Flying schools and model clubs keep asking us for a quadcopter drone to teach on. Students should be able to trace every wire by eye, then fly it. Plan for 10,000 a year, at a factory cost of 160 dollars without the battery pack. We're a mid-sized model-aircraft maker: mills, lathes, presses for sheet metal and plastics, a laser and a small composites room. Circuit-board houses, die casters, extruders, anodisers and the hobby electronics traders are all close by.

It has to work with what the schools own. That means 3-cell 11.1 V, 4,000 mAh packs, 138 x 43 x 25 mm and 310 g, with a 60 A XT60 plug. It also means six-channel receivers, 35 x 21 x 8.5 mm, with standard 2.54 mm servo pins. Motors must have the common M3 face, with hole pairs 16 and 19 mm apart, so spares are easy to buy. With propellers off it goes into a box 400 x 400 x 125 mm inside. Keep it under 1.25 kg with the pack in, with full thrust at least 2.5 times the weight and at least 12 minutes of hover.

It flies outdoors in dry weather and full sun, from short grass or tarmac. It should hold its position by satellite when a student lets go of the sticks, and land by itself if the radio link drops. From 50 m away the student must see which end is the front. Students cut the throttle early, so it has to survive a flat 15 cm drop onto hard ground. When a worse landing does break an arm, the school's workshop should be able to replace just that, with hex keys and a soldering iron.

## Design

**What the brief asks of the frame**

I design for 1,100 g, or 11 N. Thrust of 2.5 times the weight is 27 N, about 7 N a motor. A common 1,000 rpm/V outrunner with the required face is rated at about 9 N and 15 A on a 10-inch propeller, so I take 9 N upward at each motor as the flight load. Four motors draw 4 x 15 = 60 A, exactly the plug's rating.

The 15 cm drop sets the landing loads. At an estimated 80 N a foot the craft is stopped with 320 N, and the pack presses on its plate with 320 x 310 / 1,100 = 90 N. Three times the craft's weight, 33 N, would be far too little to allow. Half of the 90 N goes to the root screws on each side, about 29 mm further out than the middle of that half: 45 N x 29 mm = 1.3 N·m. The 79 mm of plate between the windows has 34 mm³, so it sees 39 MPa. FR4 breaks at over 300 MPa, which leaves room for the ends of the slots.

**Propeller size against the box**

Ideal hover power for 2.75 N on a 254 mm disc is 13 W, or 52 W for four. At roughly 43% overall efficiency that is 120 W, about 11 A.

- 8-inch propellers need a quarter more hover power. That cuts an estimated 17 minutes to 14, with little left for wind and old packs.
- 12-inch propellers with the same tip gap need motors 369 mm apart. With 40 mm motor pads the frame is 409 mm wide and misses the box.
- 10-inch propellers on a 450 mm diagonal put neighbouring motors 318 mm apart, with 64 mm between discs. The bare frame is 358 mm square.

**Where everything goes**

| Question | Chosen | Alternative, and why it loses |
|---|---|---|
| Frame | Four separate arms between two plates | A one-piece moulding needs a 358 mm square tool, has one colour, and is scrap when one arm breaks. Tubes need separate motor mounts, feet and clamps at every arm, which costs more |
| Battery | Between the plates | Slung below, pack and strap reach 26 mm under the plate. With the same plate spacing, the nose nuts left on, and feet as long as the box's height allows, only 5 mm would stay free under them, too little for grass. On top, it takes the controller's place |
| Power wiring | Copper in the bottom plate | A spliced harness is an extra piece to build by hand |
| Speed controllers | Under the arms, 109 to 161 mm from the centre | Beside the pack they are out of the propellers' wash, which reaches in to 98 mm |
| Compass and satellite receiver | In a puck on top | Between the plates they lose the sky and sit beside the motor currents |

**The arm: a deep root and a light beam**

Thrust acts 170 mm outside the root posts: 9 N x 0.17 m = 1.5 N·m. The plates are 36.4 mm apart, so each takes about 42 N, the top pushed and the bottom pulled. That gap also holds the pack, with 5.4 mm left under the arm roots.

Outboard, the arm is a 12 mm deep truss: two 2.4 mm rails, a 1.6 mm spine and crossed ribs. A curved gusset deepens it towards the posts. The worst plain section is near the gusset's outer end, 100 mm from the centre: 9 N x 125 mm / 160 mm³ = 7 MPa. Truss corners see more, an estimated 14 MPa. Glass-filled nylon carries this easily, so landings decide the arm.

A foot under each motor reaches 20.4 mm below the bottom plate. The motor sits in a 4 mm well on a 3.5 mm floor. M3 x 8 screws from below leave 4.5 mm in the motor's threads.

Each root has six brass inserts, four above and two below, so no screw cuts into nylon that must be opened again. All four arms are the same shape. Red at the front and white at the rear show the heading without a second mould.

**Holding a propeller on a plain shaft**

The motor shaft is plain, 3.17 mm. A four-jaw collet slides over it, and a tapered collar closes the jaws as the nose nut is tightened. The propeller's 5.03 mm reamed bore centres on 6 mm of plain 5 mm shank, within 0.015 mm.

Motor torque at 15 A is 15 x 60 / (2π x 1,000) = 0.14 N·m. A nut at 0.5 N·m clamps with about 500 N. At a friction of 0.15 and 4.2 mm mean radius, the collar carries 0.31 N·m. Clockwise propellers get left-hand threads, so drag tightens every nut; their collets are dyed black.

**Control, in the open**

The controller case stands at the centre on 3 mm of foam, which damps vibration. Standard servo ports at both ends take the receiver, speed controllers and tail lamp. Latching sockets take power, satellite and compass. The receiver and power module sit on foam at the top plate's edges.

**Pieces and processes at 10,000 a year**

| Piece | Material | Process, and what it asks |
|---|---|---|
| Arms, 40,000 | PA6-GF30 | Injection moulded in one tool; windows along the draw, draft, a slide for the window in the foot |
| Plates | FR4, 1.6 mm | Circuit-board line; round inside corners. All solder pads are on top, so none faces the ground; the bottom plate's copper paths are printed on its underside |
| Propellers, two hands | PA6-GF30 | Injection moulded, bore reamed; a 0.5 mm land on the trailing edge |
| Collets, collars, nuts | 7075-T6 | Turned; thread relief, cross hole for a bar |
| Washers | 5052-H32 | Stamped |
| Controller case, puck | ASA, for sun | Injection moulded; 1.5 mm floors, lapped seams |
| Cable boots | TPE | Moulded round a core pin |
| Controller board | FR4 | Placed and reflowed |
| Pads | Foam | Die cut |

I buy the motors, 30 A speed controllers, power module, satellite module, lamp, voltage alarm, fuse, connectors, battery strap, fibre twine, cable ties, tape and fasteners.

**Order of assembly**

1. Solder the fuse to the bottom plate, then stick on the battery pad and lamp.
2. Melt the inserts into the arms, fit motors and tape on speed controllers.
3. Screw the arms to the bottom plate, solder the power leads to its pads while the frame is open from above, and test for shorts. Then screw the top plate to the arms. All these screws get thread locker. Join the phase leads, two of them crossed on the anticlockwise motors.
4. Close the controller case and puck, stick them down with the receiver and power module, and plug in the leads. Tie the power plug and the alarm to the front arms.
5. Load the firmware, with its throttle cap set, and check each motor's direction without propellers. Then glue the motors' signal plugs.
6. Balance and fit the propellers. Strap in the pack, and tie the twine over it lengthwise, through the slots in the bottom plate's tabs.

**Check against the brief**

| Target | Verdict |
|---|---|
| Box 400 x 400 x 125 mm | Met: 358 x 358 mm, and 114 mm high even over the nose nuts |
| Under 1.25 kg | Met: 1.1 kg, of which the bought units and the pack are 0.69 kg and the rest an estimated 0.4 kg |
| Thrust 2.5 times weight | To be tested on a stand with these propellers: rated thrust gives 36 / 11 = 3.3 uncapped; the throttle cap leaves about 30 N, or 30 / 11 = 2.7, and must be raised if that falls short |
| 12 minutes' hover | To be tested: 4 Ah x 0.8 / 11 A = 17 min |
| Schools' packs, receivers, motor face | Met: the pack has 2.9 mm each side between the arm roots, the receiver takes 2.54 mm servo plugs on its own foam, and the arms' motor holes are 16 and 19 mm apart |
| Wiring in view | Met for the leads, which run outside the cases; the bottom plate's copper lies under its solder mask and can't be traced by eye, so its paths are printed on the underside |
| Position hold, landing on lost radio | To be tested with the firmware |
| Front visible at 50 m | To be tested |
| 15 cm drop | Doubtful, to be tested after a change: I estimate 80 N a foot, about 17 cm, so little is in hand. The truss corners would see 14 x 80 / 9 = 124 MPa, and damp PA6-GF30 breaks at about 110 MPa, so their 0.8 mm radii must grow or the rails thicken. The arms would bend about 12 mm. On feet 5 mm shorter the tail lamp, 11 mm up, could touch the ground; on these it keeps 11 + 5 - 12 = 4 mm. The plate carries the pack's 90 N at 39 MPa |
| Replacing one arm | Met: six frame and four motor screws; tape, phase leads and signal lead must be parted too, and the signal plug's glue peeled off and melted on again with the iron. A front arm's cable tie is melted through with the iron too, and a new one threaded |
| Dry weather, sun | Sun to be tested on the ASA shells; the nylon arms and propellers need a UV-stabilised grade, not yet specified; the cases aren't sealed |
| Short grass, tarmac | Tarmac met: the lamp, the lowest part but for the feet, stands 16 mm clear. Grass to be tested; if it drags on the lamp, the feet must use some of the box's spare 125 - 114 = 11 mm |
| 160 dollars | Not costed. One arm mould, the current-carrying plate and bought motors and speed controllers serve it |

**Weak spots, accepted unless a cure is named**

- Uncapped, the power plug would have no reserve at full throttle. The firmware caps the throttle at about 30 N, a tenth over the 27 N asked for, which takes only 60 x (30 / 36)^1.5 = 46 A.
- An 80 A fuse on the bottom plate, between the red lead's pad and the copper, carries even the uncapped 60 A and blows only on a short. It can't guard the 100 mm of lead ahead of it, which relies on its insulation as the pack's own leads do. A tough sleeve must be added there; it isn't in the model yet.
- Left loose, that plug could lie about 26 mm under a propeller, and the alarm would hang on its lead down to foot level. A pilot may forget to tie them down, so a cable tie through the truss holds the craft's half of the plug on one front arm, and another the alarm on the other. Both lie within 97 mm of the centre, clear of all propellers, which reach in to 98 mm.
- The alarm's place takes about 75 mm of the pack's balance lead. That must be checked on the schools' packs.
- Servo plugs hold by friction only. A dab of hot glue locks the motors' four, as one shaken loose drops the craft.
- The controller's 5 V ports give about 0.5 A continuously. That is enough for the fitted units, but not for a working servo on the spare port, which must be marked so.
- The lamp clears the ground by 16 mm, so long grass will touch it.
- The turned propeller adapters cost an estimated 12 dollars a craft. Stock ones would fit, and are the first saving to look at.

**Still to do**

All that the table leaves to be changed, tested or costed, the power lead's sleeve, the spare port's marking and the check of the balance leads hold up the release.

design.py (build123d, millimetres) builds the pieces and their assembly, and ends with product, the parts list, where each made piece names the folder of its shop programs. Its other words: bodies: what moves as one, the first standing still; joins: how the copies of a body hold; joints: a tree, each at 0 in the pose drawn; flexible: thin and springy; cables: drawn only; order: each copy with the way it comes from, and how far; show: about six seconds of the product at work; in_place: wound, tied or threaded where it sits; carries: the load of its use; yearly: how many are made in a year; spec: the ratings, loads, sizes and flows of such a product. Part 1 of 2:

FILE: design.py
"""Open-frame quadcopter of the 450 mm class. The nose, between the red arms, points along +X."""
from functools import cache
from math import atan, cos, pi, radians, sin, sqrt, tan

from build123d import *


# Frame
REACH, HEIGHT, PLATE = 225, 60, 1.6
ARM_ANGLES = (45, 135, 225, 315)
ARM_Z = HEIGHT - PLATE
FLOOR_Z = 22                                    # top of the bottom plate
POST_AT, POST_Y, TONGUE_AT, TONGUE_Y = 55, 11.5, 34, 7.5
FRAME_HOLE, INSERT_HOLE, INSERT_L = 2.9, 3.5, 4 # M2.5 screws in standard heat-set inserts, whose hole is d + 1
WIRE_SLOT_AT, WIRE_SLOT = 47, (18, 8)
TOP_HALF, TOP_CORNER, TOP_WAIST = 53, 32.5, 47.5
BOTTOM_HALF, BOTTOM_CORNER, TAB_END, TAB_HALF = 56, 29, 88, 27
MOTOR_PADS = [(44, 5), (44, -5)]                # plus and minus, along and across each arm
BATTERY_PADS, MODULE_PADS = [(-7, 42), (7, 42)], [(-21, 49), (-16, 49)]

# Arm: X runs out from the frame's centre, Z = 0 is its top
DRAFT = 0.5
ROOT_AT, ROOT_HALF, WAIST_AT, WAIST_HALF, PAD_R = 50, 15.5, 145, 11.3, 20
BEAM, RAIL, RIB, DECK = 12, 2.4, 1.6, 4
POST_H, POST_END = ARM_Z - FLOOR_Z, 59.5
GUSSET_END, GUSSET_H = 108, 17                  # a quarter ellipse, tangent to post and beam
TRUSS_AT, NODE_AT, BAY, BAYS = 72.5, 83, 23.5, 5
WELL, PAD_DEPTH = 4, 7.5
MOTOR_HOLES = [(s * d / sqrt(8), s * k * d / sqrt(8)) for d, k in ((16, 1), (19, -1)) for s in (1, -1)]  # standard 16 x 19 motor face, M3
FOOT_T = 4.4
POSTS = [(POST_AT, s * POST_Y) for s in (1, -1)]
TOP_SCREWS = POSTS + [(TONGUE_AT, s * TONGUE_Y) for s in (1, -1)]

# Motor, from its seat
MOTOR_Z = ARM_Z - WELL
MOTOR_R, SHAFT_D, RING_AT, CAP_AT, MOTOR_H, SHAFT_TOP = 13.75, 3.17, 6, 19, 26, 36
SLEEVE_END, SLEEVE_Z = 20, 3.2

# Propeller: radius, leading edge, trailing edge, thickness, height of the leading edge
PITCH, HUB_D, HUB_H = 114, 12.5, 8
HUB_BORE = 5.03                                 # reamed, to centre on the collet's plain shank
CAMBER = 0.045                                  # share of the chord
LAND = 0.5                                      # on the trailing edge
AEROFOIL = [(0, 0, 0), (0.03, 0.15, 0.48), (0.12, 0.5, 0.83), (0.3, 0.94, 1), (0.5, 0.97, 0.89), (0.75, 0.66, 0.63), (1, 0, 0)]  # shares of chord, camber and thickness
BLADE = [(3.5, 4.4, -4.4, 4, 5.4), (13, 5.8, -4, 3.7, 6), (22, 7.5, -3.8, 3.3, 6.5), (33, 9.2, -6.5, 3, 6.8),
         (45, 10.8, -10.8, 2.7, 6.8), (58, 11.8, -12.6, 2.5, 6.8), (75, 12.2, -12.3, 2.2, 6.8), (95, 11, -10.6, 1.8, 6.8),
         (111, 8.7, -8.2, 1.5, 6.8), (122, 6.3, -5.8, 1.3, 6.8), (127, 3.6, -3.2, 1.2, 6.8)]
PROP_ANGLES = (-61.5, -11.5, 77, 37)
SPINS = (-1, 1, -1, 1)                          # 1: anticlockwise, seen from above

# Propeller adapter, M5; left-handed under the clockwise propellers, so that drag tightens every nut
STUD_D, STUD_PITCH, COLLET_D, COLLET_L, TAPER = 5, 0.8, 7.5, 23.2, 10   # collet and its taper
COLLET_BORE, COLLET_BORE_L, SLIT, SLIT_L = 3.18, 10, 0.5, 9             # slides on the 1/8 inch motor shaft; four jaws
RELIEF_D, RELIEF_AT, RELIEF_W = 3.9, 14, 2
CONE_L = (COLLET_D - STUD_D) / 2 / tan(radians(TAPER))
COLLAR_D, COLLAR_NECK, COLLAR_H, COLLAR_AT, COLLAR_BORE, COLLAR_RIM = 11.5, 9, 6.5, 1.5, 5.2, 4
COLLAR_MOUTH = COLLET_D - 2 * COLLAR_AT * tan(radians(TAPER))
COLLAR_CONE = (COLLAR_MOUTH - COLLAR_BORE) / 2 / tan(radians(TAPER))
WASHER_D, WASHER_BORE, WASHER_T = 12, 5.3, 1.5
NUT_D, NUT_L, NUT_LAND, NOSE_R = 8, 15.5, 4.5, 2.1
NUT_THREAD, NUT_DRILL, PIN_HOLE, PIN_HOLE_AT = 7.4, 8.8, 2, 12          # for a tommy bar
NOSE_LEAN = 2 * atan((NUT_D / 2 - NOSE_R) / (NUT_L - NOSE_R - NUT_LAND))
NOSE_BLEND = (NOSE_R * cos(NOSE_LEAN), NUT_L - NOSE_R + NOSE_R * sin(NOSE_LEAN))
COLLET_Z = MOTOR_Z + MOTOR_H + 1
PROP_Z = COLLET_Z + COLLAR_AT + COLLAR_H
NUT_Z = PROP_Z + HUB_H + WASHER_T
CHAMFER = 0.4

# Flight controller and satellite puck: each half has its seam at Z = 0
WALL, CASE_DRAFT, BOSS_D, PILOT_D, SCREW_HOLE, HEAD_ROOM = 1.5, 1, 4.6, 1.75, 2.4, 4.6
SIDE, LIP, LIP_H, LIP_PLAY = 2.1, 0.95, 1.2, 0.2    # the side walls overlap: each base's lip stands inside its lid's skirt
CASE, CASE_R, BASE_H, COVER_H = (48, 34), 6, 9.5, 8
CASE_SCREWS = [(x * (CASE[0] / 2 - CASE_R), y * (CASE[1] / 2 - CASE_R)) for x in (1, -1) for y in (1, -1)]
BOARD, BOARD_R, HEADER_FACE = (43, 29), 3.5, 20.5
PIN_PITCH, PIN_COLUMNS = 2.54, 6                # standard servo ports, one a column: pulse, 5 V and ground from the top down
PIN_ROWS = [HEADER_FACE - 1.5 - row * PIN_PITCH for row in (1, 2, 3)]
PIN_YS = [(k - (PIN_COLUMNS - 1) / 2) * PIN_PITCH for k in range(PIN_COLUMNS)]
PLUG = (14, 2.5, 3 * PIN_PITCH)
FRONT_PORTS, REAR_PORTS = "CH1 CH2 CH3 CH4 CH5 CH6".split(), "AUX LAMP M1 M2 M3 M4".split()
SIDE_PORTS = {"usb": (180, 7.5), "satellite": (180, -7.5), "power": (0, -7.5), "compass": (0, 7.5)}  # turn from the right side and place along it
EAR_W, EAR_END, USB_H = 9.4, 16.8, 3            # an ear of the board carries each side socket into the wall; standard micro-B socket
SOCKET, SOCKET_FACE, LEAD_PLUG = (8.25, 4.05, 4.25), 16, (6.25, 5.7, 2.8)       # standard JST GH pair, four poles
PLUG_SEAT = (0, 3.2, 0.6)                       # of the plug in that socket
PUCK_R, PUCK_BASE_H, PUCK_CAP_H, MODULE_T = 24.5, 4.5, 7.5, 1
PUCK_SCREW_R, PEG_D = 17.5, 2
PUCK_SCREWS, PUCK_PEGS = ([(PUCK_SCREW_R * cos(radians(a)), PUCK_SCREW_R * sin(radians(a))) for a in angles] for angles in ((60, 180, 300), (90, 270)))
BOOT_Y, BOOT_AT, BOOT_END, BOOT_NECK, CABLE_D = 6.5, 19, 46, 4.6, 2.8
FOAM, CONTROLLER_PAD, MOUNTING_PAD, PAD_CORNER = 3, (52, 52), (30, 15), 2
DECK_Z = HEIGHT + FOAM
CASE_Z = DECK_Z + BASE_H
PUCK_Z = CASE_Z + COVER_H + FOAM + PUCK_BASE_H

# Bought units
BATTERY, BATTERY_X, STRAP_W, STRAP_T = (138, 43, 25), 9, 20, 1.2
BATTERY_PAD, BATTERY_PAD_T = (78, 40), 2        # anti-slip foam, over all live copper under the pack
BATTERY_Z = FLOOR_Z + BATTERY_PAD_T
ESC, ESC_AT = (52, 26, 9), 135
TAPE_W, TAPE_T, TAPE_AT = 36, 0.2, (ESC_AT - 18.5, ESC_AT + 18.5)       # the wound tape as two bands
RECEIVER, RECEIVER_AT, RECEIVER_BAY = (35, 21, 8.5), (-5.5, -43), 8
MODULE, MODULE_AT, PAD_Y = (37, 22, 7.5), (1, 43.5), 40                 # both units stand clear of the arms' screws
LAMP = (12, 28, 4)                                                      # under the tail, where the pilot sees it
XT60, XT60_AT, XT60_GRIP = (16, 15.5, 8), 83, 11                        # standard XT60 pair
GRIP = 0.04
ALARM_AT, BALANCE_AT = 84.5, (13.5, -9.2)
TIE_W, TIE_T, TIE_Y = 2.5, 1, 4                                         # hold plug and alarm on the front arms, clear of all propellers
FUSE, FUSE_AT = (10, 12, 5), (BATTERY_PADS[0][0], 33)                   # between the red lead's pad and the plate's copper

UP = (Align.CENTER, Align.CENTER, Align.MIN)
DOWN = (Align.CENTER, Align.CENTER, Align.MAX)
FLIP = Rot(180, 0, 0)


def on_arms(points):
    """Places on all four arms, from points along and across one."""
    return [Rot(0, 0, a) * Pos(*p) for a in ARM_ANGLES for p in points]


def drafted(sketch, height, angle):
    """A prism on each face of a sketch, narrowing away from Z = 0, upward or downward."""
    prisms = [Solid.extrude(face, (0, 0, height)) for face in sketch.faces()]
    return Compound([p.draft(p.faces().filter_by(Plane.XY, reverse=True), Plane.XY, angle if height > 0 else -angle) for p in prisms])


def arm_outline():
    flare = 2 * atan((PAD_R - WAIST_HALF) / (REACH - WAIST_AT))
    blend = (REACH - PAD_R * sin(flare), PAD_R * cos(flare))
    with BuildSketch() as outline:
        with BuildLine():
            Line((ROOT_AT, -ROOT_HALF), (ROOT_AT, ROOT_HALF))
            for s in (1, -1):
                TangentArc((WAIST_AT, s * WAIST_HALF), (ROOT_AT, s * ROOT_HALF), tangent=(-1, 0))
                TangentArc((WAIST_AT, s * WAIST_HALF), (blend[0], s * blend[1]), tangent=(1, 0))
            ThreePointArc(blend, (REACH + PAD_R, 0), (blend[0], -blend[1]))
        make_face()
    return outline.sketch


@cache
def truss_cells():
    """The openings between rails, spine and crossed ribs, from the root outward."""
    outline, last = arm_outline(), NODE_AT + BAYS * BAY
    with BuildSketch() as cells:
        add(outline)
        offset(amount=-RAIL)
        split(bisect_by=Plane.YZ.offset(TRUSS_AT))
        with Locations((REACH, 0)):
            Circle(PAD_R + 0.5, mode=Mode.SUBTRACT)
        with Locations((last, 0)):
            Rectangle(last, RIB, align=(Align.MAX, Align.CENTER), mode=Mode.SUBTRACT)
            for turn in (45, -45):
                Rectangle(BAY, RIB, turn, align=(Align.MAX, Align.CENTER), mode=Mode.SUBTRACT)
        with Locations(*[(NODE_AT + k * BAY, 0) for k in range(BAYS)]):
            for turn in (45, -45):
                Rectangle(BAY * sqrt(2), RIB, turn, mode=Mode.SUBTRACT)
    return sorted((f for f in cells.faces() if f.area > 8), key=lambda f: f.center().X)


@cache
def motor_well():
    """All that is sunk into the arm from above: motor well, wire gap, pocket and the hole for the shaft's clip."""
    pocket = truss_cells()[-1]
    with BuildSketch() as plan:
        add(pocket)
        with Locations((REACH, 0)):
            Circle(PAD_R - RAIL + 0.3)
            with PolarLocations(PAD_R - 2, 2, -35, 70, endpoint=True):
                Rectangle(7, RIB, mode=Mode.SUBTRACT)
        with Locations((REACH - PAD_R - 1, 0)):
            Rectangle(9, 6.5)
    with BuildPart() as well:
        add(drafted(plan.sketch, -WELL, 2 * DRAFT))
        with Locations((REACH, 0, -WELL)):
            Cone(3.9, 4, PAD_DEPTH - WELL, align=DOWN)
    return well.part


def foot_window():
    with BuildPart() as window:
        with BuildSketch(Plane.XZ.offset(-FOOT_T)) as opening:
            Polygon((REACH - 16, -PAD_DEPTH - 3), (REACH - 5, -ARM_Z + 9), (REACH + 11, -PAD_DEPTH - 3), align=None)
            fillet(opening.vertices(), 2)
        extrude(amount=2 * FOOT_T, taper=2 * DRAFT)
    return window.part


@cache
def make_arm():
    outline, cells, well, window = arm_outline(), truss_cells(), motor_well(), foot_window()
    with BuildSketch() as tongue:               # lies under the top plate
        with Locations((TONGUE_AT - 4, 0)):
            Rectangle(ROOT_AT - TONGUE_AT + 6, 2 * POST_Y, align=(Align.MIN, Align.CENTER))
        fillet(tongue.vertices().group_by(Axis.X)[0], 4)
    with BuildSketch() as vents:
        with PolarLocations(13.3, 2, 90):
            Trapezoid(14, 6.5, 58, rotation=90)
        fillet(vents.vertices(), 1.8)
        with Locations(*MOTOR_HOLES):
            Circle(1.7)
    with BuildPart() as foot:                   # landing foot
        with BuildSketch(Plane.XY.offset(-PAD_DEPTH + 1)):
            with Locations((REACH - 3, 0)):
                Rectangle(42, FOOT_T)
        with BuildSketch(Plane.XY.offset(-ARM_Z)):
            with Locations((REACH - 6, 0)):
                Rectangle(13, FOOT_T - 1)
        loft()
        fillet(foot.faces().sort_by(Axis.Z)[0].edges().filter_by(Axis.Y), 4)
        add(window, mode=Mode.SUBTRACT)
    with BuildPart() as arm:
        add(drafted(outline, -POST_H, DRAFT))
        with BuildSketch(Plane.XZ):             # side view: post, gusset, beam and pad
            with BuildLine():
                Polyline((GUSSET_END, -BEAM), (170, -BEAM), (192, -PAD_DEPTH), (2 * REACH, -PAD_DEPTH), (2 * REACH, -POST_H),
                         (POST_END - 0.5, -POST_H), (POST_END, -BEAM - GUSSET_H))
                EllipticalCenterArc((GUSSET_END, -BEAM - GUSSET_H), GUSSET_END - POST_END, GUSSET_H, start_angle=90, arc_size=90)
            make_face()
        extrude(amount=2 * PAD_R, both=True, mode=Mode.SUBTRACT)
        with BuildSketch(Plane.XY.offset(-POST_H)):   # the root is cored out between its posts
            with Locations((ROOT_AT + 4, 0)):
                Rectangle(16, 2 * POST_Y - 7.4)
            with Locations(((POST_END + TRUSS_AT - 2.4) / 2, 0)):
                RectangleRounded(TRUSS_AT - POST_END - 1.6, 2 * (ROOT_HALF - RAIL - 1.5), 3)
        extrude(amount=POST_H - DECK, taper=DRAFT, mode=Mode.SUBTRACT)
        add(drafted(tongue.sketch, -DECK, DRAFT))
        with BuildSketch(Plane.XY.offset(-DECK)):
            with Locations((WIRE_SLOT_AT, 0)):
                SlotOverall(*WIRE_SLOT)
        extrude(amount=DECK, taper=2 * DRAFT, mode=Mode.SUBTRACT)
        add([Pos(0, 0, -BEAM - 6) * drafted(cell.fillet_2d(0.8, cell.vertices()), BEAM + 6, DRAFT) for cell in cells[:-1]], mode=Mode.SUBTRACT)
        add(foot.part)
        add(well, mode=Mode.SUBTRACT)
        add(Pos(REACH, 0, -PAD_DEPTH) * drafted(vents.sketch, PAD_DEPTH - WELL, 2 * DRAFT), mode=Mode.SUBTRACT)
        with Locations(*TOP_SCREWS):
            Cylinder(INSERT_HOLE / 2, INSERT_L, align=DOWN, mode=Mode.SUBTRACT)
        with Locations(*[(x, y, -POST_H / 2) for x, y in POSTS]):     # each post is cored from both ends
            Cone(1.4, 1.55, POST_H / 2 - INSERT_L, align=UP, mode=Mode.SUBTRACT)
            Cone(1.55, 1.4, POST_H / 2 - INSERT_L, align=DOWN, mode=Mode.SUBTRACT)
        with Locations(*[(x, y, -POST_H) for x, y in POSTS]):
            Cylinder(INSERT_HOLE / 2, INSERT_L, align=UP, mode=Mode.SUBTRACT)
    return arm.part


def make_top_plate():
    with BuildPart() as plate:
        with BuildSketch() as outline:
            with BuildLine() as side:
                ThreePointArc((TOP_HALF, -TOP_CORNER), (TOP_WAIST, 0), (TOP_HALF, TOP_CORNER))
                Line((TOP_HALF, TOP_CORNER), (TOP_CORNER, TOP_HALF))
                add([side.line.rotate(Axis.Z, a) for a in (90, 180, 270)])
            make_face()
            fillet(outline.vertices(), 3)
            with Locations(*on_arms([(WIRE_SLOT_AT, 0)])):
                SlotOverall(*WIRE_SLOT, mode=Mode.SUBTRACT)
            with GridLocations(78, 0, 2, 1):
                SlotOverall(28, 6, rotation=90, mode=Mode.SUBTRACT)
            with GridLocations(0, 44, 1, 2):    # lightening windows
                RectangleRounded(24, 12, 4, mode=Mode.SUBTRACT)
            with Locations(*on_arms(TOP_SCREWS)):
                Circle(FRAME_HOLE / 2, mode=Mode.SUBTRACT)
        extrude(amount=PLATE)
    return plate.part


def bottom_outline():
    neck = BOTTOM_HALF + BOTTOM_CORNER - TAB_HALF
    with BuildSketch() as outline:
        Polygon((0, 0), (TAB_END, 0), (TAB_END, TAB_HALF - 4.5), (TAB_END - 4.5, TAB_HALF), (neck, TAB_HALF),
                (BOTTOM_CORNER, BOTTOM_HALF), (0, BOTTOM_HALF), align=None)
        mirror(about=Plane.XZ)
        mirror(about=Plane.YZ)
        fillet(outline.vertices().group_by(Axis.Y)[0] + outline.vertices().group_by(Axis.Y)[-1], 8)
        fillet(outline.vertices().filter_by(lambda v: abs(v.Y) < TAB_HALF + 1), 2)
        with GridLocations(140, 36, 2, 2):
            SlotOverall(24, 4, mode=Mode.SUBTRACT)
        with Locations((0, -42)):
            RectangleRounded(34, 10, 3, mode=Mode.SUBTRACT)
        with GridLocations(90, 0, 2, 1):        # lightening windows
            RectangleRounded(11, 30, 2, mode=Mode.SUBTRACT)
        with GridLocations(0, BATTERY[1] + STRAP_T, 1, 2):            # strap slots
            SlotOverall(STRAP_W + 4, 3, mode=Mode.SUBTRACT)
    return outline.sketch


def make_bottom_plate():
    """Shares the battery's current among the four speed controllers; all solder pads lie on its top."""
    outline = bottom_outline()
    with BuildPart() as plate:
        extrude(outline, amount=PLATE)
        with Locations(*on_arms(POSTS)):
            Hole(FRAME_HOLE / 2)
    return plate.part


def blade_line(row, side=0):
    """Points on a section's back (side 1), camber line (0) or face (-1), from the nose. The pitch is eased off into the hub."""
    r, lead, trail, thick, z = row
    chord, slope = lead - trail, min(PITCH / (2 * pi * r), 0.25 + r / 60)
    return [(r, lead - u * chord, z + (c * CAMBER - u * slope) * chord + side * (t * thick + u ** 3 * LAND) / 2) for u, c, t in AEROFOIL]


def blade_section(row):
    """A round nose, a thin tail and a hollow underside."""
    back, face, steps = blade_line(row, 1), blade_line(row, -1), [sqrt(u) for u, _, _ in AEROFOIL]
    with BuildLine() as section:
        add(Edge.make_spline(back[:0:-1] + face, parameters=[-s for s in steps[:0:-1]] + steps))
        Line(face[-1], back[-1])
    return Face(section.wire())


@cache
def make_propeller_ccw():
    sections = [blade_section(row) for row in BLADE]
    with BuildPart() as prop:
        blade = loft(sections)
        add(blade.rotate(Axis.Z, 180))
        with Locations((0, 0, HUB_H / 2)):
            Cone(HUB_D / 2, HUB_D / 2 - 0.1, HUB_H / 2, align=UP)
            Cone(HUB_D / 2 - 0.1, HUB_D / 2, HUB_H / 2, align=DOWN)
        Hole(HUB_BORE / 2)
    return prop.part


def make_propeller_cw():
    return mirror(make_propeller_ccw(), Plane.XZ)


def turned(*profile):
    """A solid of revolution about Z, from the corners of its half section."""
    with BuildPart() as part:
        with BuildSketch(Plane.XZ):
            with BuildLine():
                Polyline(*profile, close=True)
            make_face()
        revolve(axis=Axis.Z)
    return part.part


def make_collet():
    r, tip = STUD_D / 2, COLLET_BORE / 2 * tan(radians(31))
    body = turned((COLLET_BORE / 2, 0), (COLLET_D / 2, 0), (r, CONE_L), (r, RELIEF_AT), (RELIEF_D / 2, RELIEF_AT),
                  (RELIEF_D / 2, RELIEF_AT + RELIEF_W), (r, RELIEF_AT + RELIEF_W), (r, COLLET_L - CHAMFER), (r - CHAMFER, COLLET_L),
                  (0, COLLET_L), (0, COLLET_BORE_L + tip), (COLLET_BORE / 2, COLLET_BORE_L))
    with BuildPart() as collet:
        add(body)
        for turn in (0, 90):
            Box(2 * COLLET_D, SLIT, SLIT_L, rotation=(0, 0, turn), align=UP, mode=Mode.SUBTRACT)
    return collet.part


def make_drive_collar():
    return turned((COLLAR_MOUTH / 2, 0), (COLLAR_NECK / 2, 0), (COLLAR_D / 2, COLLAR_H - COLLAR_RIM), (COLLAR_D / 2, COLLAR_H),
                  (COLLAR_BORE / 2, COLLAR_H), (COLLAR_BORE / 2, COLLAR_CONE))


def make_prop_washer():
    with BuildPart() as washer:
        Cylinder(WASHER_D / 2, WASHER_T, align=UP)
        Hole(WASHER_BORE / 2)
    return washer.part

def make_nose_nut():
    core = (STUD_D - STUD_PITCH) / 2
    with BuildPart() as nut:
        with BuildSketch(Plane.XZ):
            with BuildLine():
                Polyline((0, NUT_L), (0, NUT_DRILL + core * tan(radians(31))), (core, NUT_DRILL), (core, NUT_THREAD),
                         (STUD_D / 2, NUT_THREAD), (STUD_D / 2, 0), (NUT_D / 2, 0), (NUT_D / 2, NUT_LAND))
                flank = TangentArc((NUT_D / 2, NUT_LAND), NOSE_BLEND, tangent=(0, 1))
                TangentArc(NOSE_BLEND, (0, NUT_L), tangent=flank % 1)
            make_face()
        revolve(axis=Axis.Z)
        with Locations((0, 0, PIN_HOLE_AT)):
            Cylinder(PIN_HOLE / 2, NUT_D, rotation=(90, 0, 0), mode=Mode.SUBTRACT)
    return nut.part


def case_plan(size, corner, inset):
    """A case's outline at its seam, or a line inside it. Without a size it is round."""
    with BuildSketch() as plan:
        if size:
            RectangleRounded(size[0] - 2 * inset, size[1] - 2 * inset, corner - inset)
        else:
            Circle(corner - inset)
    return plan.sketch


def case_block(size, corner, height, edge, inset=0, floor=0):
    """The drafted outside of a case half, or with an inset and a floor the room in it."""
    plan = case_plan(size, corner, inset)
    with BuildPart() as block:
        extrude(plan, amount=height - floor, taper=CASE_DRAFT)
        fillet(block.edges().group_by(Axis.Z)[-1], max(edge - floor, 0.5))
    return block.part


CASE_BASE, CASE_COVER = (CASE, CASE_R, BASE_H, 0.8), (CASE, CASE_R, COVER_H, 1.5)
PUCK_BASE, PUCK_CAP = (None, PUCK_R, PUCK_BASE_H, 2), (None, PUCK_R, PUCK_CAP_H, 3)


def boss_roots(half, height):
    """The edges where free-standing bosses meet the floor."""
    floor = half.faces().filter_by(Plane.XY).filter_by_position(Axis.Z, height - WALL - 0.01, height - WALL + 0.01)[0]
    return [edge for wire in floor.inner_wires() for edge in wire.edges()]

def lapped_shell(shape, lid):
    """A hollow case half: a lid has a rebate inside its rim, a base the lip that fills it."""
    outside, room = case_block(*shape), case_block(*shape, SIDE, WALL)
    rebate, lip, inside = (case_plan(*shape[:2], inset) for inset in (SIDE - LIP - LIP_PLAY, SIDE - LIP, SIDE))
    with BuildPart() as half:
        add(outside)
        add(room, mode=Mode.SUBTRACT)
        if lid:
            extrude(rebate, amount=LIP_H + LIP_PLAY, taper=CASE_DRAFT, mode=Mode.SUBTRACT)
        else:
            extrude(lip - inside, amount=-LIP_H)
    return half.part


def post_half(shape, lid, screws, board, post_r):
    """The half that a board is sunk in: its hollow posts hide the screw heads."""
    shell, height = lapped_shell(shape, lid), shape[2]
    with BuildPart() as half:
        add(shell)
        with Locations(*[(x, y, board) for x, y in screws]):
            Cone(post_r, post_r + 0.1, height - board - 1, align=UP)
        if roots := boss_roots(half, height):
            fillet(roots, WALL / 3)
        with Locations(*[(x, y, height) for x, y in screws]):
            Hole(SCREW_HOLE / 2)
            Cone(HEAD_ROOM / 2 - 0.1, HEAD_ROOM / 2, height - board - WALL, align=DOWN, mode=Mode.SUBTRACT)
    return half.part


def boss_half(shape, lid, screws):
    """The half whose bosses press on the board and take the screws."""
    shell, height = lapped_shell(shape, lid), shape[2]
    with BuildPart() as half:
        add(shell)
        with Locations(*screws):
            Cone(BOSS_D / 2, BOSS_D / 2 + 0.1, height - 1, align=UP)
        fillet(boss_roots(half, height), WALL / 3)
        with Locations(*screws):
            Cone(PILOT_D / 2 + 0.04, PILOT_D / 2 - 0.04, height - WALL, align=UP, mode=Mode.SUBTRACT)
    return half.part


def side_port(name, y):
    """The place of a side port, y from the middle, with -Y pointing out of the case."""
    turn, x = SIDE_PORTS[name]
    return Rot(0, 0, turn) * Pos(x, -y)


def with_doorways(half, servo_h, side_heights):
    """Openings for the servo plugs at both ends, which also vent the barometer, and for the side ports."""
    ends = [(Rot(0, 0, a) * Pos(0, CASE[0] / 2), PIN_COLUMNS * PIN_PITCH + 0.8, servo_h) for a in (90, 270)]
    sides = [(side_port(name, CASE[1] / 2), EAR_W + 0.6, h) for name, h in zip(SIDE_PORTS, side_heights)]
    with BuildPart() as shell:
        add(half)
        for place, width, height in ends + sides:
            with BuildSketch(Plane.XY.offset(-2 * LIP_H)):
                with Locations(place):
                    Rectangle(width, 3 * SIDE)
            extrude(amount=height + 2 * LIP_H, taper=CASE_DRAFT, mode=Mode.SUBTRACT)
    return shell.part


def make_controller_base():
    tray = with_doorways(boss_half(CASE_BASE, False, CASE_SCREWS), BASE_H - WALL, [0] * len(SIDE_PORTS))
    with BuildPart() as base:
        add(tray)
        with Locations(FLIP * side_port("usb", CASE[1] / 2 - SIDE)):     # room for the USB socket's legs
            Box(EAR_W, 2 * (SIDE - LIP), 2 * WALL, mode=Mode.SUBTRACT)
    return base.part


def make_controller_cover():
    heights = [PLATE + 0.3 + (USB_H if name == "usb" else SOCKET[2]) for name in SIDE_PORTS]
    return with_doorways(post_half(CASE_COVER, True, CASE_SCREWS, PLATE, CASE_R - SIDE + 0.1), 0.3, heights)


def with_boot_seats(half):
    """Half a round seat for each boot; the lip is cut away there."""
    with BuildPart() as shell:
        add(half)
        with Locations(*[(PUCK_R - 1, s * BOOT_Y) for s in (1, -1)]):
            Cylinder(BOOT_NECK / 2, 6, rotation=(0, 90, 0), mode=Mode.SUBTRACT)
            Box(6, BOOT_NECK + 0.4, 2 * LIP_H, align=DOWN, mode=Mode.SUBTRACT)
    return shell.part


def make_puck_base():
    tray = with_boot_seats(post_half(PUCK_BASE, False, PUCK_SCREWS, MODULE_T, HEAD_ROOM / 2 + 1.1))
    with BuildPart() as base:
        add(tray)
        with Locations(*PUCK_PEGS):             # hold the module over its screw holes
            Cone(PEG_D / 2 - 0.05, PEG_D / 2, PUCK_BASE_H - 1, align=UP)
    return base.part


def make_puck_cap():
    return with_boot_seats(boss_half(PUCK_CAP, True, PUCK_SCREWS))


def boot_bore():
    """Tight at the inner end, where it grips the lead's jacket."""
    return Pos(BOOT_AT, 0) * Rot(0, 90, 0) * Cone(CABLE_D / 2 - 0.2, CABLE_D / 2 + 0.05, BOOT_END - BOOT_AT, align=UP)


def make_cable_boot():
    """Guards a lead where it leaves the puck; the puck's wall sits in its curved groove."""
    bore = boot_bore()
    with BuildPart() as groove:
        with Locations((0, -BOOT_Y)):
            Cylinder(PUCK_R + 0.1, 10)
            Cylinder(PUCK_R - SIDE - 0.2, 10, mode=Mode.SUBTRACT)
        with Locations((PUCK_R, 0)):
            Cylinder(BOOT_NECK / 2, 10, rotation=(0, 90, 0), mode=Mode.SUBTRACT)
    with BuildPart() as boot:
        for x, w, h in ((BOOT_AT, 7, 5.4), (PUCK_R + 0.5, 11, 6.5), (PUCK_R + 4, 11, 6.5), (BOOT_END, 7, 5.4)):
            with BuildSketch(Plane.YZ.offset(x)):
                SlotOverall(w, h)
        loft(ruled=True)
        add(groove.part, mode=Mode.SUBTRACT)
        for x in (2.5, 4.7, 6.9):               # grooves that let the tip bend
            with BuildSketch(Plane.YZ.offset(BOOT_END - x)):
                Rectangle(12, 12)
                SlotOverall(5.8, 4.6, mode=Mode.SUBTRACT)
            extrude(amount=1, mode=Mode.SUBTRACT)
        add(bore, mode=Mode.SUBTRACT)
    return boot.part


def slab(size, corner, height):
    with BuildPart() as part:
        with BuildSketch():
            RectangleRounded(*size, corner)
        extrude(amount=height)
    return part.part


def make_controller_board():
    ears = [side_port(name, EAR_END) for name in SIDE_PORTS]
    with BuildPart() as board:
        with BuildSketch() as outline:
            RectangleRounded(*BOARD, BOARD_R)
            with Locations(*ears):
                Rectangle(EAR_W, 2 * SIDE, align=(Align.CENTER, Align.MIN))
            fillet(outline.vertices().filter_by(lambda v: abs(v.X) < BOARD[0] / 2 - CASE_R), 0.6)
        extrude(amount=PLATE)
        with Locations(*CASE_SCREWS):
            Hole(SCREW_HOLE / 2)
        with Locations(*[(s * x, y) for s in (1, -1) for x in PIN_ROWS for y in PIN_YS]):
            Hole(0.5)
    return board.part


def make_controller_pad():
    return slab(CONTROLLER_PAD, PAD_CORNER, FOAM)


def make_mounting_pad():
    return slab(MOUNTING_PAD, PAD_CORNER, FOAM)


def make_battery_pad():
    return slab(BATTERY_PAD, PAD_CORNER, BATTERY_PAD_T)


# Bought parts

def make_screw(d, length, head_d, head_h, key=None):
    """A socket cap screw, or without a key a pan-head tapping screw."""
    with BuildPart() as screw:
        Cylinder(d / 2, length, align=DOWN)
        Cylinder(head_d / 2, head_h, align=UP)
        fillet(screw.edges().sort_by(Axis.Z)[-1], 0.25 if key else 0.7)
        with BuildSketch(Plane.XY.offset(head_h)):
            if key:
                RegularPolygon(key / 2, 6, major_radius=False)
            else:
                Rectangle(d, 0.5)
                Rectangle(0.5, d)
        extrude(amount=-0.55 * head_h, mode=Mode.SUBTRACT)
    return screw.part


def make_insert():
    """Drawn at the size of its hole: the knurl that melts into the wall is left off."""
    return turned((1.25, 0), (INSERT_HOLE / 2, 0), (INSERT_HOLE / 2, -INSERT_L), (1.25, -INSERT_L))


def lead_sleeve():
    """Takes the three leads out through the motor's base."""
    with BuildPart() as sleeve:
        with Locations((-SLEEVE_END, 0, SLEEVE_Z)):
            Box(SLEEVE_END - 7, 6.2, 3, align=(Align.MIN, Align.CENTER, Align.CENTER))
        with Locations((-8.5, 0, SLEEVE_Z)):
            Box(3, 3, RING_AT, align=UP)
    return sleeve.part


def make_motor_base():
    bore = SHAFT_D / 2 + 0.02
    body = turned((bore, 0), (12, 0), (MOTOR_R, 3), (MOTOR_R, RING_AT - 0.5), (4.5, RING_AT - 0.5), (4.5, CAP_AT), (bore, CAP_AT))
    with BuildPart() as base:
        add(body)
        with Locations(*MOTOR_HOLES):
            Hole(1.5)
        add(lead_sleeve(), mode=Mode.SUBTRACT)
    return base.part


def make_motor_stator():
    with BuildPart() as stator:
        with BuildSketch(Plane.XY.offset(RING_AT + 0.5)):
            Circle(6.5)
            with PolarLocations(8.3, 12):
                RectangleRounded(5, 3.2, 1)
            Circle(4.5, mode=Mode.SUBTRACT)
        extrude(amount=CAP_AT - RING_AT - 1)
        add(lead_sleeve())
    return stator.part


def make_motor_ring():
    return turned((11.3, RING_AT), (MOTOR_R, RING_AT), (MOTOR_R, CAP_AT), (11.3, CAP_AT))


def make_motor_cap():
    """The vented cap, with the shaft and its retaining clip."""
    r = SHAFT_D / 2
    body = turned((0, -1.2), (3, -1.2), (3, -0.1), (r, -0.1), (r, CAP_AT + 0.1), (4, CAP_AT + 0.1), (4, CAP_AT + 3), (12, CAP_AT), (MOTOR_R, CAP_AT),
                  (MOTOR_R, CAP_AT + 1.5), (4.2, MOTOR_H - 1.5), (4.2, MOTOR_H), (r, MOTOR_H), (r, SHAFT_TOP), (0, SHAFT_TOP))
    with BuildPart() as cap:
        add(body)
        with PolarLocations(8.3, 4, 45):
            Hole(3)
    return cap.part


def pack(size, edge):
    with BuildPart() as part:
        Box(*size, align=UP)
        fillet(part.edges(), edge)
    return part.part


def band(section, thickness, width):
    """A closed strip along X round a section of (y, z) corners with a radius each."""
    with BuildPart() as part:
        with BuildSketch(Plane.YZ):
            with BuildLine():
                FilletPolyline(*[p[:2] for p in section], radius=[p[2] for p in section], close=True)
            inner = make_face()
            offset(amount=thickness)
            add(inner, mode=Mode.SUBTRACT)
        extrude(amount=width / 2, both=True)
    return part.part


def make_tape():
    half, low = ESC[1] / 2, -BEAM - ESC[2]
    return band([(half, 0, 0.3), (-half, 0, 0.3), (-half, low, 2), (half, low, 2)], TAPE_T, TAPE_W)


def make_battery_strap():
    half, high = BATTERY[1] / 2, BATTERY_PAD_T + BATTERY[2]
    return band([(half, high, 2), (-half, high, 2), (-half, -PLATE, 0.5), (half, -PLATE, 0.5)], STRAP_T, STRAP_W)


def make_tie(at, width, height):
    """A cable tie round a unit on an arm, through the truss and under the sloping ribs of its first node. Its lock is left off, simplified."""
    half = width / 2
    inner, outer = (-14.68 + 0.214 * (at + s * half - NODE_AT) for s in (-1, 1))
    return band([(half, height, 0.4), (-half, height, 0.4), (-half, inner, 0.4), (half, outer, 0.4)], TIE_T, TIE_W)


def servo_pins(length):
    """The 0.64 square pins of six servo ports, from X = 0 outward, below Z = 0."""
    with BuildPart() as pins:
        with BuildSketch(Plane.YZ):
            with Locations((0, -PLUG[2] / 2)):
                with GridLocations(PIN_PITCH, PIN_PITCH, PIN_COLUMNS, 3):
                    Rectangle(0.64, 0.64)
        extrude(amount=length)
    return pins.part


def make_header():
    """Right-angle pin header that hangs under the board, with its face at X = 0."""
    pins = servo_pins(6)
    with BuildPart() as header:
        Box(PIN_PITCH, PIN_COLUMNS * PIN_PITCH, PLUG[2], align=(Align.MAX, Align.CENTER, Align.MAX))
        add(pins)
        for row, x in enumerate(PIN_ROWS):
            drop = (row + 0.5) * PIN_PITCH
            with Locations(*[(x - HEADER_FACE, y, -drop) for y in PIN_YS]):
                Box(0.64, 0.64, drop + PLATE + 1, align=UP)
                Box(HEADER_FACE - x, 0.64, 0.64, align=(Align.MIN, Align.CENTER, Align.CENTER))
    return header.part


def make_signal_plug():
    """Standard servo plug: 5 V lies in the middle, so it does no harm when turned over."""
    with BuildPart() as plug:
        Box(*PLUG, align=(Align.MIN, Align.CENTER, Align.MAX))
        with Locations(*[(0, 0, -(row + 0.5) * PIN_PITCH) for row in range(3)]):
            Box(7, 0.64 - GRIP, 0.64, align=(Align.MIN, Align.CENTER, Align.CENTER), mode=Mode.SUBTRACT)
    return plug.part


def make_lead_plug(tight=0):
    """Its nose is at Y = 0. The latch on its back keys it; the latch's barb is left off, simplified."""
    with BuildPart() as plug:
        Box(LEAD_PLUG[0] - tight, *LEAD_PLUG[1:], align=(Align.CENTER, Align.MAX, Align.MIN))
        Box(LEAD_PLUG[0] / 2, LEAD_PLUG[1], SOCKET[2] - PLUG_SEAT[2], align=(Align.CENTER, Align.MAX, Align.MIN))
    return plug.part


def make_lead_socket():
    """Its mouth is at Y = 0."""
    room = Pos(*PLUG_SEAT) * make_lead_plug(GRIP)
    with BuildPart() as socket:
        Box(*SOCKET, align=(Align.CENTER, Align.MIN, Align.MIN))
        add(room, mode=Mode.SUBTRACT)
    return socket.part


def make_satellite_module():
    with BuildPart() as module:
        Cylinder(PUCK_R - 3.5, MODULE_T, align=UP)
        split(bisect_by=Plane.YZ.offset(BOOT_AT - 2), keep=Keep.BOTTOM)
        with Locations(*PUCK_SCREWS):
            Hole(SCREW_HOLE / 2)
        with Locations(*PUCK_PEGS):
            Hole(PEG_D / 2 + 0.05)
        Box(25, 25, MODULE_T + 4, align=UP)     # patch aerial
    return module.part


def make_receiver():
    body, pins = pack(RECEIVER, 1), servo_pins(6)
    with BuildPart() as receiver:
        add(body)
        with Locations((RECEIVER[0] / 2 - RECEIVER_BAY, 0, RECEIVER[2])):   # open bay with six servo ports
            Box(RECEIVER_BAY, RECEIVER[1] - 3, PLUG[2], align=(Align.MIN, Align.CENTER, Align.MAX), mode=Mode.SUBTRACT)
            add(pins)
        with Locations((-RECEIVER_BAY / 2, 0, RECEIVER[2])):                # sunken label panel
            Box(24, 17, 0.6, mode=Mode.SUBTRACT)
    return receiver.part


def make_power_module():
    body = pack(MODULE, 1.2)
    with BuildPart() as module:
        add(body)
        with Locations((0, MODULE[1] / 2, 2)):      # cooling plate
            Box(20, 4, 3, align=UP)
        with Locations((-MODULE[0] / 2 - 2, 3, 1)): # socket for the controller's lead
            Box(9, 9, 4.5, align=UP)
    return module.part


def xt60_body(length, inset=0):
    with BuildPart() as body:
        with BuildSketch(Plane.YZ) as section:
            Rectangle(XT60[1] - 2 * inset, XT60[2] - 2 * inset)
            chamfer(section.vertices().group_by(Axis.X)[0], 2.4 - inset / 2)
            fillet(section.vertices(), 0.5)
        extrude(amount=length)
    return body.part


def make_power_plug():
    return xt60_body(-XT60[0]) - xt60_body(-7, 1 + GRIP / 2)


def make_power_socket():
    grip, nose = xt60_body(XT60_GRIP), xt60_body(-7, 1)
    with BuildPart() as socket:
        add([grip, nose])
        with Locations(*[(x, 1, s * XT60[2] / 2) for x in (3, 5.5, 8) for s in (1, -1)]):
            Box(1.2, 9, 1, mode=Mode.SUBTRACT)
    return socket.part


def make_alarm():
    body = pack((21, 14, 10), 2)
    with BuildPart() as alarm:
        add(body)
        with Locations((0, 1.5, 10)):           # display
            Box(16, 7, 0.8, mode=Mode.SUBTRACT)
        with Locations((5, BALANCE_AT[1])):     # board edge with the pins
            Box(30, 6, 2, align=UP)
        with Locations(BALANCE_AT):
            with GridLocations(2.5, 0, 4, 1):
                Cylinder(0.4, 7, align=UP)
    return alarm.part


def make_balance_plug():
    with BuildPart() as plug:
        Box(12.4, 4, 7.5, align=UP)
        with GridLocations(2.5, 0, 4, 1):
            Cylinder(0.4 - GRIP / 2, 5.5, align=UP, mode=Mode.SUBTRACT)
    return plug.part


# Places
ARMS = [Rot(0, 0, a) * Pos(0, 0, ARM_Z) for a in ARM_ANGLES]
MOTORS = [arm * Pos(REACH, 0, -WELL) for arm in ARMS]
ROTORS = [Pos(m.position.X, m.position.Y) * Rot(0, 0, a) for m, a in zip(MOTORS, PROP_ANGLES)]
HEADERS = [Rot(0, 0, a) * Pos(HEADER_FACE, 0, CASE_Z) for a in (0, 180)]
RECEIVER_PINS = Pos(RECEIVER_AT[0] + RECEIVER[0] / 2 - RECEIVER_BAY, RECEIVER_AT[1], DECK_Z + RECEIVER[2])
FRONT_PLUGS, REAR_PLUGS, RECEIVER_PLUGS = ([pins * Pos(0, y) for y in PIN_YS] for pins in (*HEADERS, RECEIVER_PINS))
SOCKETS = {name: Pos(0, 0, CASE_Z + PLATE) * side_port(name, SOCKET_FACE) for name in SIDE_PORTS if name != "usb"}
LAMP_AT = (LAMP[0] / 2 - TAB_END, 0, FLOOR_Z - PLATE - LAMP[2])
POWER = ARMS[0] * Pos(XT60_AT, -3, XT60[2] / 2) * Rot(0, 0, -90)
ALARM = ARMS[3] * Pos(ALARM_AT, 0) * Rot(0, 0, 180)


def leads(d, colours, *ways):
    """One cable for each colour, side by side. A way is a point and the step from one cable to the next."""
    cables = []
    for k, colour in enumerate(colours):
        points = [Vector(p) + Vector(step) * (k - (len(colours) - 1) / 2) for p, step in ways]
        ends = [points[0], *points, points[-1]]
        through = [["frame", tuple(p), tuple((b - a).normalized())] for a, p, b in zip(ends, points, ends[2:])]
        cables.append({"d": d, "finish": f"{colour} plastic", "through": through})
    return cables


def way(place, point, step=(0, 0, 0)):
    """A way given in the coordinates of a placed piece."""
    at = (place * Pos(*point)).position
    return at, (place * Pos(*point) * Pos(*step)).position - at


def servo_end(plug):
    """The last stretch of a lead into a servo plug; the step leads from pulse to ground."""
    return [way(plug, (PLUG[0] + x, 0, -PLUG[2] / 2), (0, 0, -step)) for x, step in ((3, 1.8), (0, PIN_PITCH))]


def side_end(name):
    """The last stretch of a lead into a side port's plug."""
    return [way(SOCKETS[name] * Pos(*PLUG_SEAT), (0, -LEAD_PLUG[1] - y, LEAD_PLUG[2] / 2)) for y in (3, 0)]

def wiring():
    along = lambda step, *points: [(p, step) for p in points]
    power, signal = ("red", "black"), ("yellow", "red", "brown")
    esc_in, esc_out, esc_z = ESC_AT - ESC[0] / 2, ESC_AT + ESC[0] / 2, -BEAM - ESC[2] / 2
    rear = dict(zip(REAR_PORTS, REAR_PLUGS))
    nose, tail, pack_top = BATTERY_X + BATTERY[0] / 2, BATTERY_X - BATTERY[0] / 2, BATTERY_Z + BATTERY[2]
    to_controller = [[(22, 37, 74), (8, 28, 68), (-23, 20, 67), (-39, 13, 70), (-42, 5, 70)],
                     [(-51, 13, 69), (-68, -4, 71), (-63, -13, 71), (-46, -3, 70)],
                     [(-56, -33, 68), (-66, -22, 74), (-58, -10, 75), (-46, -6, 71)],
                     [(20, -27, 67), (-15, -23, 67), (-37, -16, 69), (-42, -10, 70)]]
    cables = []
    for number, (arm, route, side, spin) in enumerate(zip(ARMS, to_controller, (-1, 1, -1, -1), SPINS), 1):
        cables += leads(2.4, power, way(arm, (esc_in, 0, esc_z), (0, -14, 0)), way(arm, (80, 0, -20), (0, -9, 0)), way(arm, (52, 0, -26), (0, -8, 0)),
                        way(arm, (MOTOR_PADS[0][0], 0, -POST_H), (0, -2 * MOTOR_PADS[0][1], 0)))
        # The motor's own silicone leads, cooled by the propeller's wash. Red and black change places under an anticlockwise propeller, to reverse its motor
        cables += leads(2, ("red", "yellow", "black"), way(arm, (esc_out, 0, esc_z), (0, -7 * spin, 0)),
                        way(arm, (175, 2 * side, esc_z), (0, 0, -2.2) if spin > 0 else (0, 4, 0)), way(arm, (185, 4 * side, -15), (0, 2, 0)),
                        way(arm, (189, 5 * side, -2), (0, 2, 0)), way(arm, (195, 2.5 * side, 2), (0, 2, 0)), way(arm, (REACH - SLEEVE_END, 0, SLEEVE_Z - WELL), (0, 2, 0)))
        cables += leads(1.1, signal, *[way(arm, p, (0, 1.1, 0)) for p in ((esc_in, 0, esc_z), (68, 0, -19), (WIRE_SLOT_AT, 0, 0))],
                        *along((0.4, 0.8, -0.7), *route), *servo_end(rear[f"M{number}"]))
    for k, (y, start, end) in enumerate(zip(PIN_YS, RECEIVER_PLUGS, FRONT_PLUGS[::-1])):      # a servo lead for each of the receiver's channels
        cables += leads(1.1, signal, *servo_end(start)[::-1], *along((0.3, -0.3, -1), (32 - y / 2, -41 + y, 71), (45 - y, -26 + y / 3, 75 - k % 2 * 2),
                        (46 - y * 0.8, -10 - y * 0.5, 72)), *servo_end(end))
    cables += leads(3.5, power, way(POWER, (-XT60[0], 0, 0), (0, -7.2, 0)), ((39, 79, 61), (-2.3, -3.3, 0)), ((24, 86, 56), (-0.4, -4, 0)), ((8, 82, 49), (2.3, -3.3, 0)),
                    ((-1, 68, 40), (4.4, -1, 0)), ((0, 50, 32), (9, 0, 0)), ((0, BATTERY_PADS[0][1], FLOOR_Z), (2 * BATTERY_PADS[1][0], 0, 0)))
    cables += leads(3.5, power, way(POWER, (XT60_GRIP, 0, 0), (0, -7.2, 0)), ((80, 37.5, 61.5), (-2.9, -2.9, 0)), ((89.5, 28, 58), (-3.4, -2.2, 0)), ((92.5, 18, 51), (-4, 0.3, 0)),
                    ((88, 10, 44), (-2.4, 3.2, 0)), ((nose, 7, 40), (0, 4, 0)))
    cables += leads(1.6, power, (((MODULE_PADS[0][0] + MODULE_PADS[1][0]) / 2, MODULE_PADS[0][1], FLOOR_Z), (MODULE_PADS[1][0] - MODULE_PADS[0][0], 0, 0)),
                    *along((1.2, 1.2, 0), (-12, 66, 41), (-19, 77, 55), (-34, 70, 63), (-38, 49, 69), (-30, 37, 69)),
                    ((MODULE_AT[0] - MODULE[0] / 2, MODULE_AT[1] - 7, 67), (0, 2, 0)))
    cables += leads(2, ["black"], *along((0, 0, 0), (MODULE_AT[0] - MODULE[0] / 2 - 6.5, MODULE_AT[1] + 3, 66), (-32, 41, 65), (-43, 22, 64), (-47, 0, 63),
                    (-34, -14, 65), (-20, -19.5, 70), (-11, -23, 75)), *side_end("power"))           # 5 V, a tenth of the pack's voltage and ground, three cores
    cables += leads(1, ["black"] * 3, *along((0, 1, 0), (LAMP[0] - TAB_END, 10, LAMP_AT[2] + 2), (-71, 15, 18)), *along((1, 0, 0), (-67, 18, FLOOR_Z), (-65, 17, 45)),
                    *along((0, 0.6, -0.8), (-56, 11, 61), (-45, 5, 68)), *servo_end(rear["LAMP"]))   # the lamp's servo lead, up through a slot in the tab
    cables += leads(1, ["#a8813f"] * 2, ((nose + 3, 0, FLOOR_Z), (0, 36, 0)), *along((0, 24, 0), (nose + 1.5, 0, pack_top - 2), (nose - 3, 0, pack_top + 1),
                    (0, 0, pack_top + 1.8), (tail + 2, 0, pack_top + 1), (tail - 6, 0, pack_top - 6)),
                    ((-TAB_END + 7, 0, FLOOR_Z), (0, 36, 0)))       # no wires: fibre twine tied over the battery, through the tabs' slots
    cables += leads(1.3, ("red", "black", "black", "black"), ((nose, -16, 41), (0, -1.5, 0)), ((86, -20, 46), (-1.3, -0.35, 0)), ((82, -31, 61), (-1, 0.9, 0)), ((70, -39, 74), (-0.6, 1.2, 0)),
                    ((59.5, -43, 75.5), (-0.8, 1.1, 0)), way(ALARM, (*BALANCE_AT, 7), (2.5, 0, 0)))
    cables += leads(1, ("grey", "grey"), *along((0, 3, 0), (RECEIVER_AT[0] - RECEIVER[0] / 2, -44, 66), (-44, -36, 66), (-59, -27, 59), (-76, -23, FLOOR_Z)))  # aerials
    through_boot = lambda y: [(x, y, PUCK_Z) for x in (BOOT_AT - 2, BOOT_AT + 3, BOOT_END - 4, BOOT_END)]
    cables += leads(CABLE_D, ["black"], *along((0, 0, 0), *through_boot(BOOT_Y), (53, 11, 85), (50, 22, 80), (37, 29, 77), (13, 26, 76)),
                    *side_end("satellite"))                                                          # 5 V, serial line and ground, four cores
    cables += leads(CABLE_D, ["black"], *along((0, 0, 0), *through_boot(-BOOT_Y), (54, -11, 83), (54, -19, 69), (40, -19, 65), (26, -19, 70), (13, -23, 75)),
                    *side_end("compass"))                                                            # 5 V, the compass's own bus and ground, four cores
    return cables


if __name__ == "__main__":
    arm, ccw, cw, insert = make_arm(), make_propeller_ccw(), make_propeller_cw(), make_insert()
    frame_screw, motor_screw = make_screw(2.5, 5, 4.5, 2.5, 2), make_screw(3, 8, 5.5, 3, 2.5)
    case_screw, puck_screw = make_screw(2.2, 9.5, 4.2, 1.8), make_screw(2.2, 8, 4.2, 1.8)
    base, stator, ring, cap = make_motor_base(), make_motor_stator(), make_motor_ring(), make_motor_cap()
    collet, collar, washer, nut = make_collet(), make_drive_collar(), make_prop_washer(), make_nose_nut()
    esc, tape, pad, boot = pack(ESC, 2), make_tape(), make_mounting_pad(), make_cable_boot()
    header, plug, lead_socket, lead_plug = make_header(), make_signal_plug(), make_lead_socket(), make_lead_plug()
    assembly = Compound(children=[
        *[ARMS[k] * arm for k in (0, 3)],  # Red arm
        *[ARMS[k] * arm for k in (1, 2)],  # White arm
        *[Pos(0, 0, ARM_Z) * p * insert for p in on_arms(TOP_SCREWS)],  # Insert
        *[Pos(0, 0, FLOOR_Z) * p * FLIP * insert for p in on_arms(POSTS)],  # Insert
        Pos(0, 0, ARM_Z) * make_top_plate(),  # Top plate-1
        Pos(0, 0, FLOOR_Z - PLATE) * make_bottom_plate(),  # Bottom plate-1
        *[Pos(0, 0, HEIGHT) * p * frame_screw for p in on_arms(TOP_SCREWS)],  # Frame screw
        *[Pos(0, 0, FLOOR_Z - PLATE) * p * FLIP * frame_screw for p in on_arms(POSTS)],  # Frame screw
        *[m * base for m in MOTORS],  # Motor base
        *[m * stator for m in MOTORS],  # Motor stator
        *[r * Pos(0, 0, MOTOR_Z) * ring for r in ROTORS],  # Motor ring
        *[r * Pos(0, 0, MOTOR_Z) * cap for r in ROTORS],  # Motor cap
        *[m * Pos(x, y, WELL - PAD_DEPTH) * FLIP * motor_screw for m in MOTORS for x, y in MOTOR_HOLES],  # Motor screw
        *[r * Pos(0, 0, COLLET_Z) * collet for r in ROTORS[0::2]],  # Left-hand collet
        *[r * Pos(0, 0, COLLET_Z) * collet for r in ROTORS[1::2]],  # Right-hand collet
        *[r * Pos(0, 0, COLLET_Z + COLLAR_AT) * collar for r in ROTORS],  # Drive collar
        *[r * Pos(0, 0, PROP_Z) * cw for r in ROTORS[0::2]],  # Propeller CW
        *[r * Pos(0, 0, PROP_Z) * ccw for r in ROTORS[1::2]],  # Propeller CCW
        *[r * Pos(0, 0, PROP_Z + HUB_H) * washer for r in ROTORS],  # Prop washer
        *[r * Pos(0, 0, NUT_Z) * nut for r in ROTORS[0::2]],  # Left-hand nose nut
        *[r * Pos(0, 0, NUT_Z) * nut for r in ROTORS[1::2]],  # Right-hand nose nut
        *[a * Pos(ESC_AT, 0, -BEAM - ESC[2]) * esc for a in ARMS],  # Speed controller
        *[a * Pos(x, 0) * tape for a in ARMS for x in TAPE_AT],  # Tape
        Pos(*FUSE_AT, FLOOR_Z) * pack(FUSE, 0.5),  # Fuse-1
        Pos(0, 0, FLOOR_Z) * make_battery_pad(),  # Battery pad-1
        Pos(BATTERY_X, 0, BATTERY_Z) * pack(BATTERY, 2),  # Battery-1
        Pos(0, 0, FLOOR_Z) * make_battery_strap(),  # Battery strap-1
        POWER * make_power_plug(),  # Power plug-1
        POWER * make_power_socket(),  # Power socket-1
        ARMS[0] * Pos(XT60_AT, TIE_Y) * Rot(0, 0, -90) * make_tie(XT60_AT, XT60[1], XT60[2]),  # Plug tie-1
        ALARM * make_alarm(),  # Voltage alarm-1
        ARMS[3] * Pos(ALARM_AT, TIE_Y) * Rot(0, 0, -90) * make_tie(ALARM_AT, 21, 10),  # Alarm tie-1
        ALARM * Pos(*BALANCE_AT, 2) * make_balance_plug(),  # Balance plug-1
        Pos(0, 0, HEIGHT) * make_controller_pad(),  # Controller pad-1
        Pos(0, 0, CASE_Z) * FLIP * make_controller_base(),  # Controller base-1
        Pos(0, 0, CASE_Z) * make_controller_board(),  # Controller board-1
        Pos(0, 0, CASE_Z) * make_controller_cover(),  # Controller cover-1
        *[Pos(x, y, CASE_Z + PLATE + WALL) * case_screw for x, y in CASE_SCREWS],  # Case screw
        *[h * header for h in HEADERS],  # Pin header
        *[p * plug for p in (*FRONT_PLUGS, *RECEIVER_PLUGS, *REAR_PLUGS[1:])],  # Signal plug
        *[p * lead_socket for p in SOCKETS.values()],  # Lead socket
        *[p * Pos(*PLUG_SEAT) * lead_plug for p in SOCKETS.values()],  # Lead plug
        Pos(0, 0, CASE_Z + COVER_H) * pad,  # Mounting pad-1
        Pos(RECEIVER_AT[0] + 4, -PAD_Y, HEIGHT) * pad,  # Mounting pad-2
        Pos(MODULE_AT[0], PAD_Y, HEIGHT) * pad,  # Mounting pad-3
        Pos(0, 0, PUCK_Z) * FLIP * make_puck_base(),  # Puck base-1
        Pos(0, 0, PUCK_Z - MODULE_T) * make_satellite_module(),  # Satellite module-1
        Pos(0, 0, PUCK_Z) * make_puck_cap(),  # Puck cap-1
        *[Pos(x, y, PUCK_Z - MODULE_T - WALL) * FLIP * puck_screw for x, y in PUCK_SCREWS],  # Puck screw
        *[Pos(0, 0, PUCK_Z) * Rot(a, 0, 0) * Pos(0, BOOT_Y) * boot for a in (0, 180)],  # Cable boot
        Pos(*RECEIVER_AT, DECK_Z) * make_receiver(),  # Receiver-1
        Pos(*MODULE_AT, DECK_Z) * make_power_module(),  # Power module-1
        Pos(*LAMP_AT) * pack(LAMP, 1),  # Status lamp-1
    ])

FOUR = (1, 2, 3, 4)
ARM_NAMES = ("Red arm-1", "White arm-1", "White arm-2", "Red arm-2")
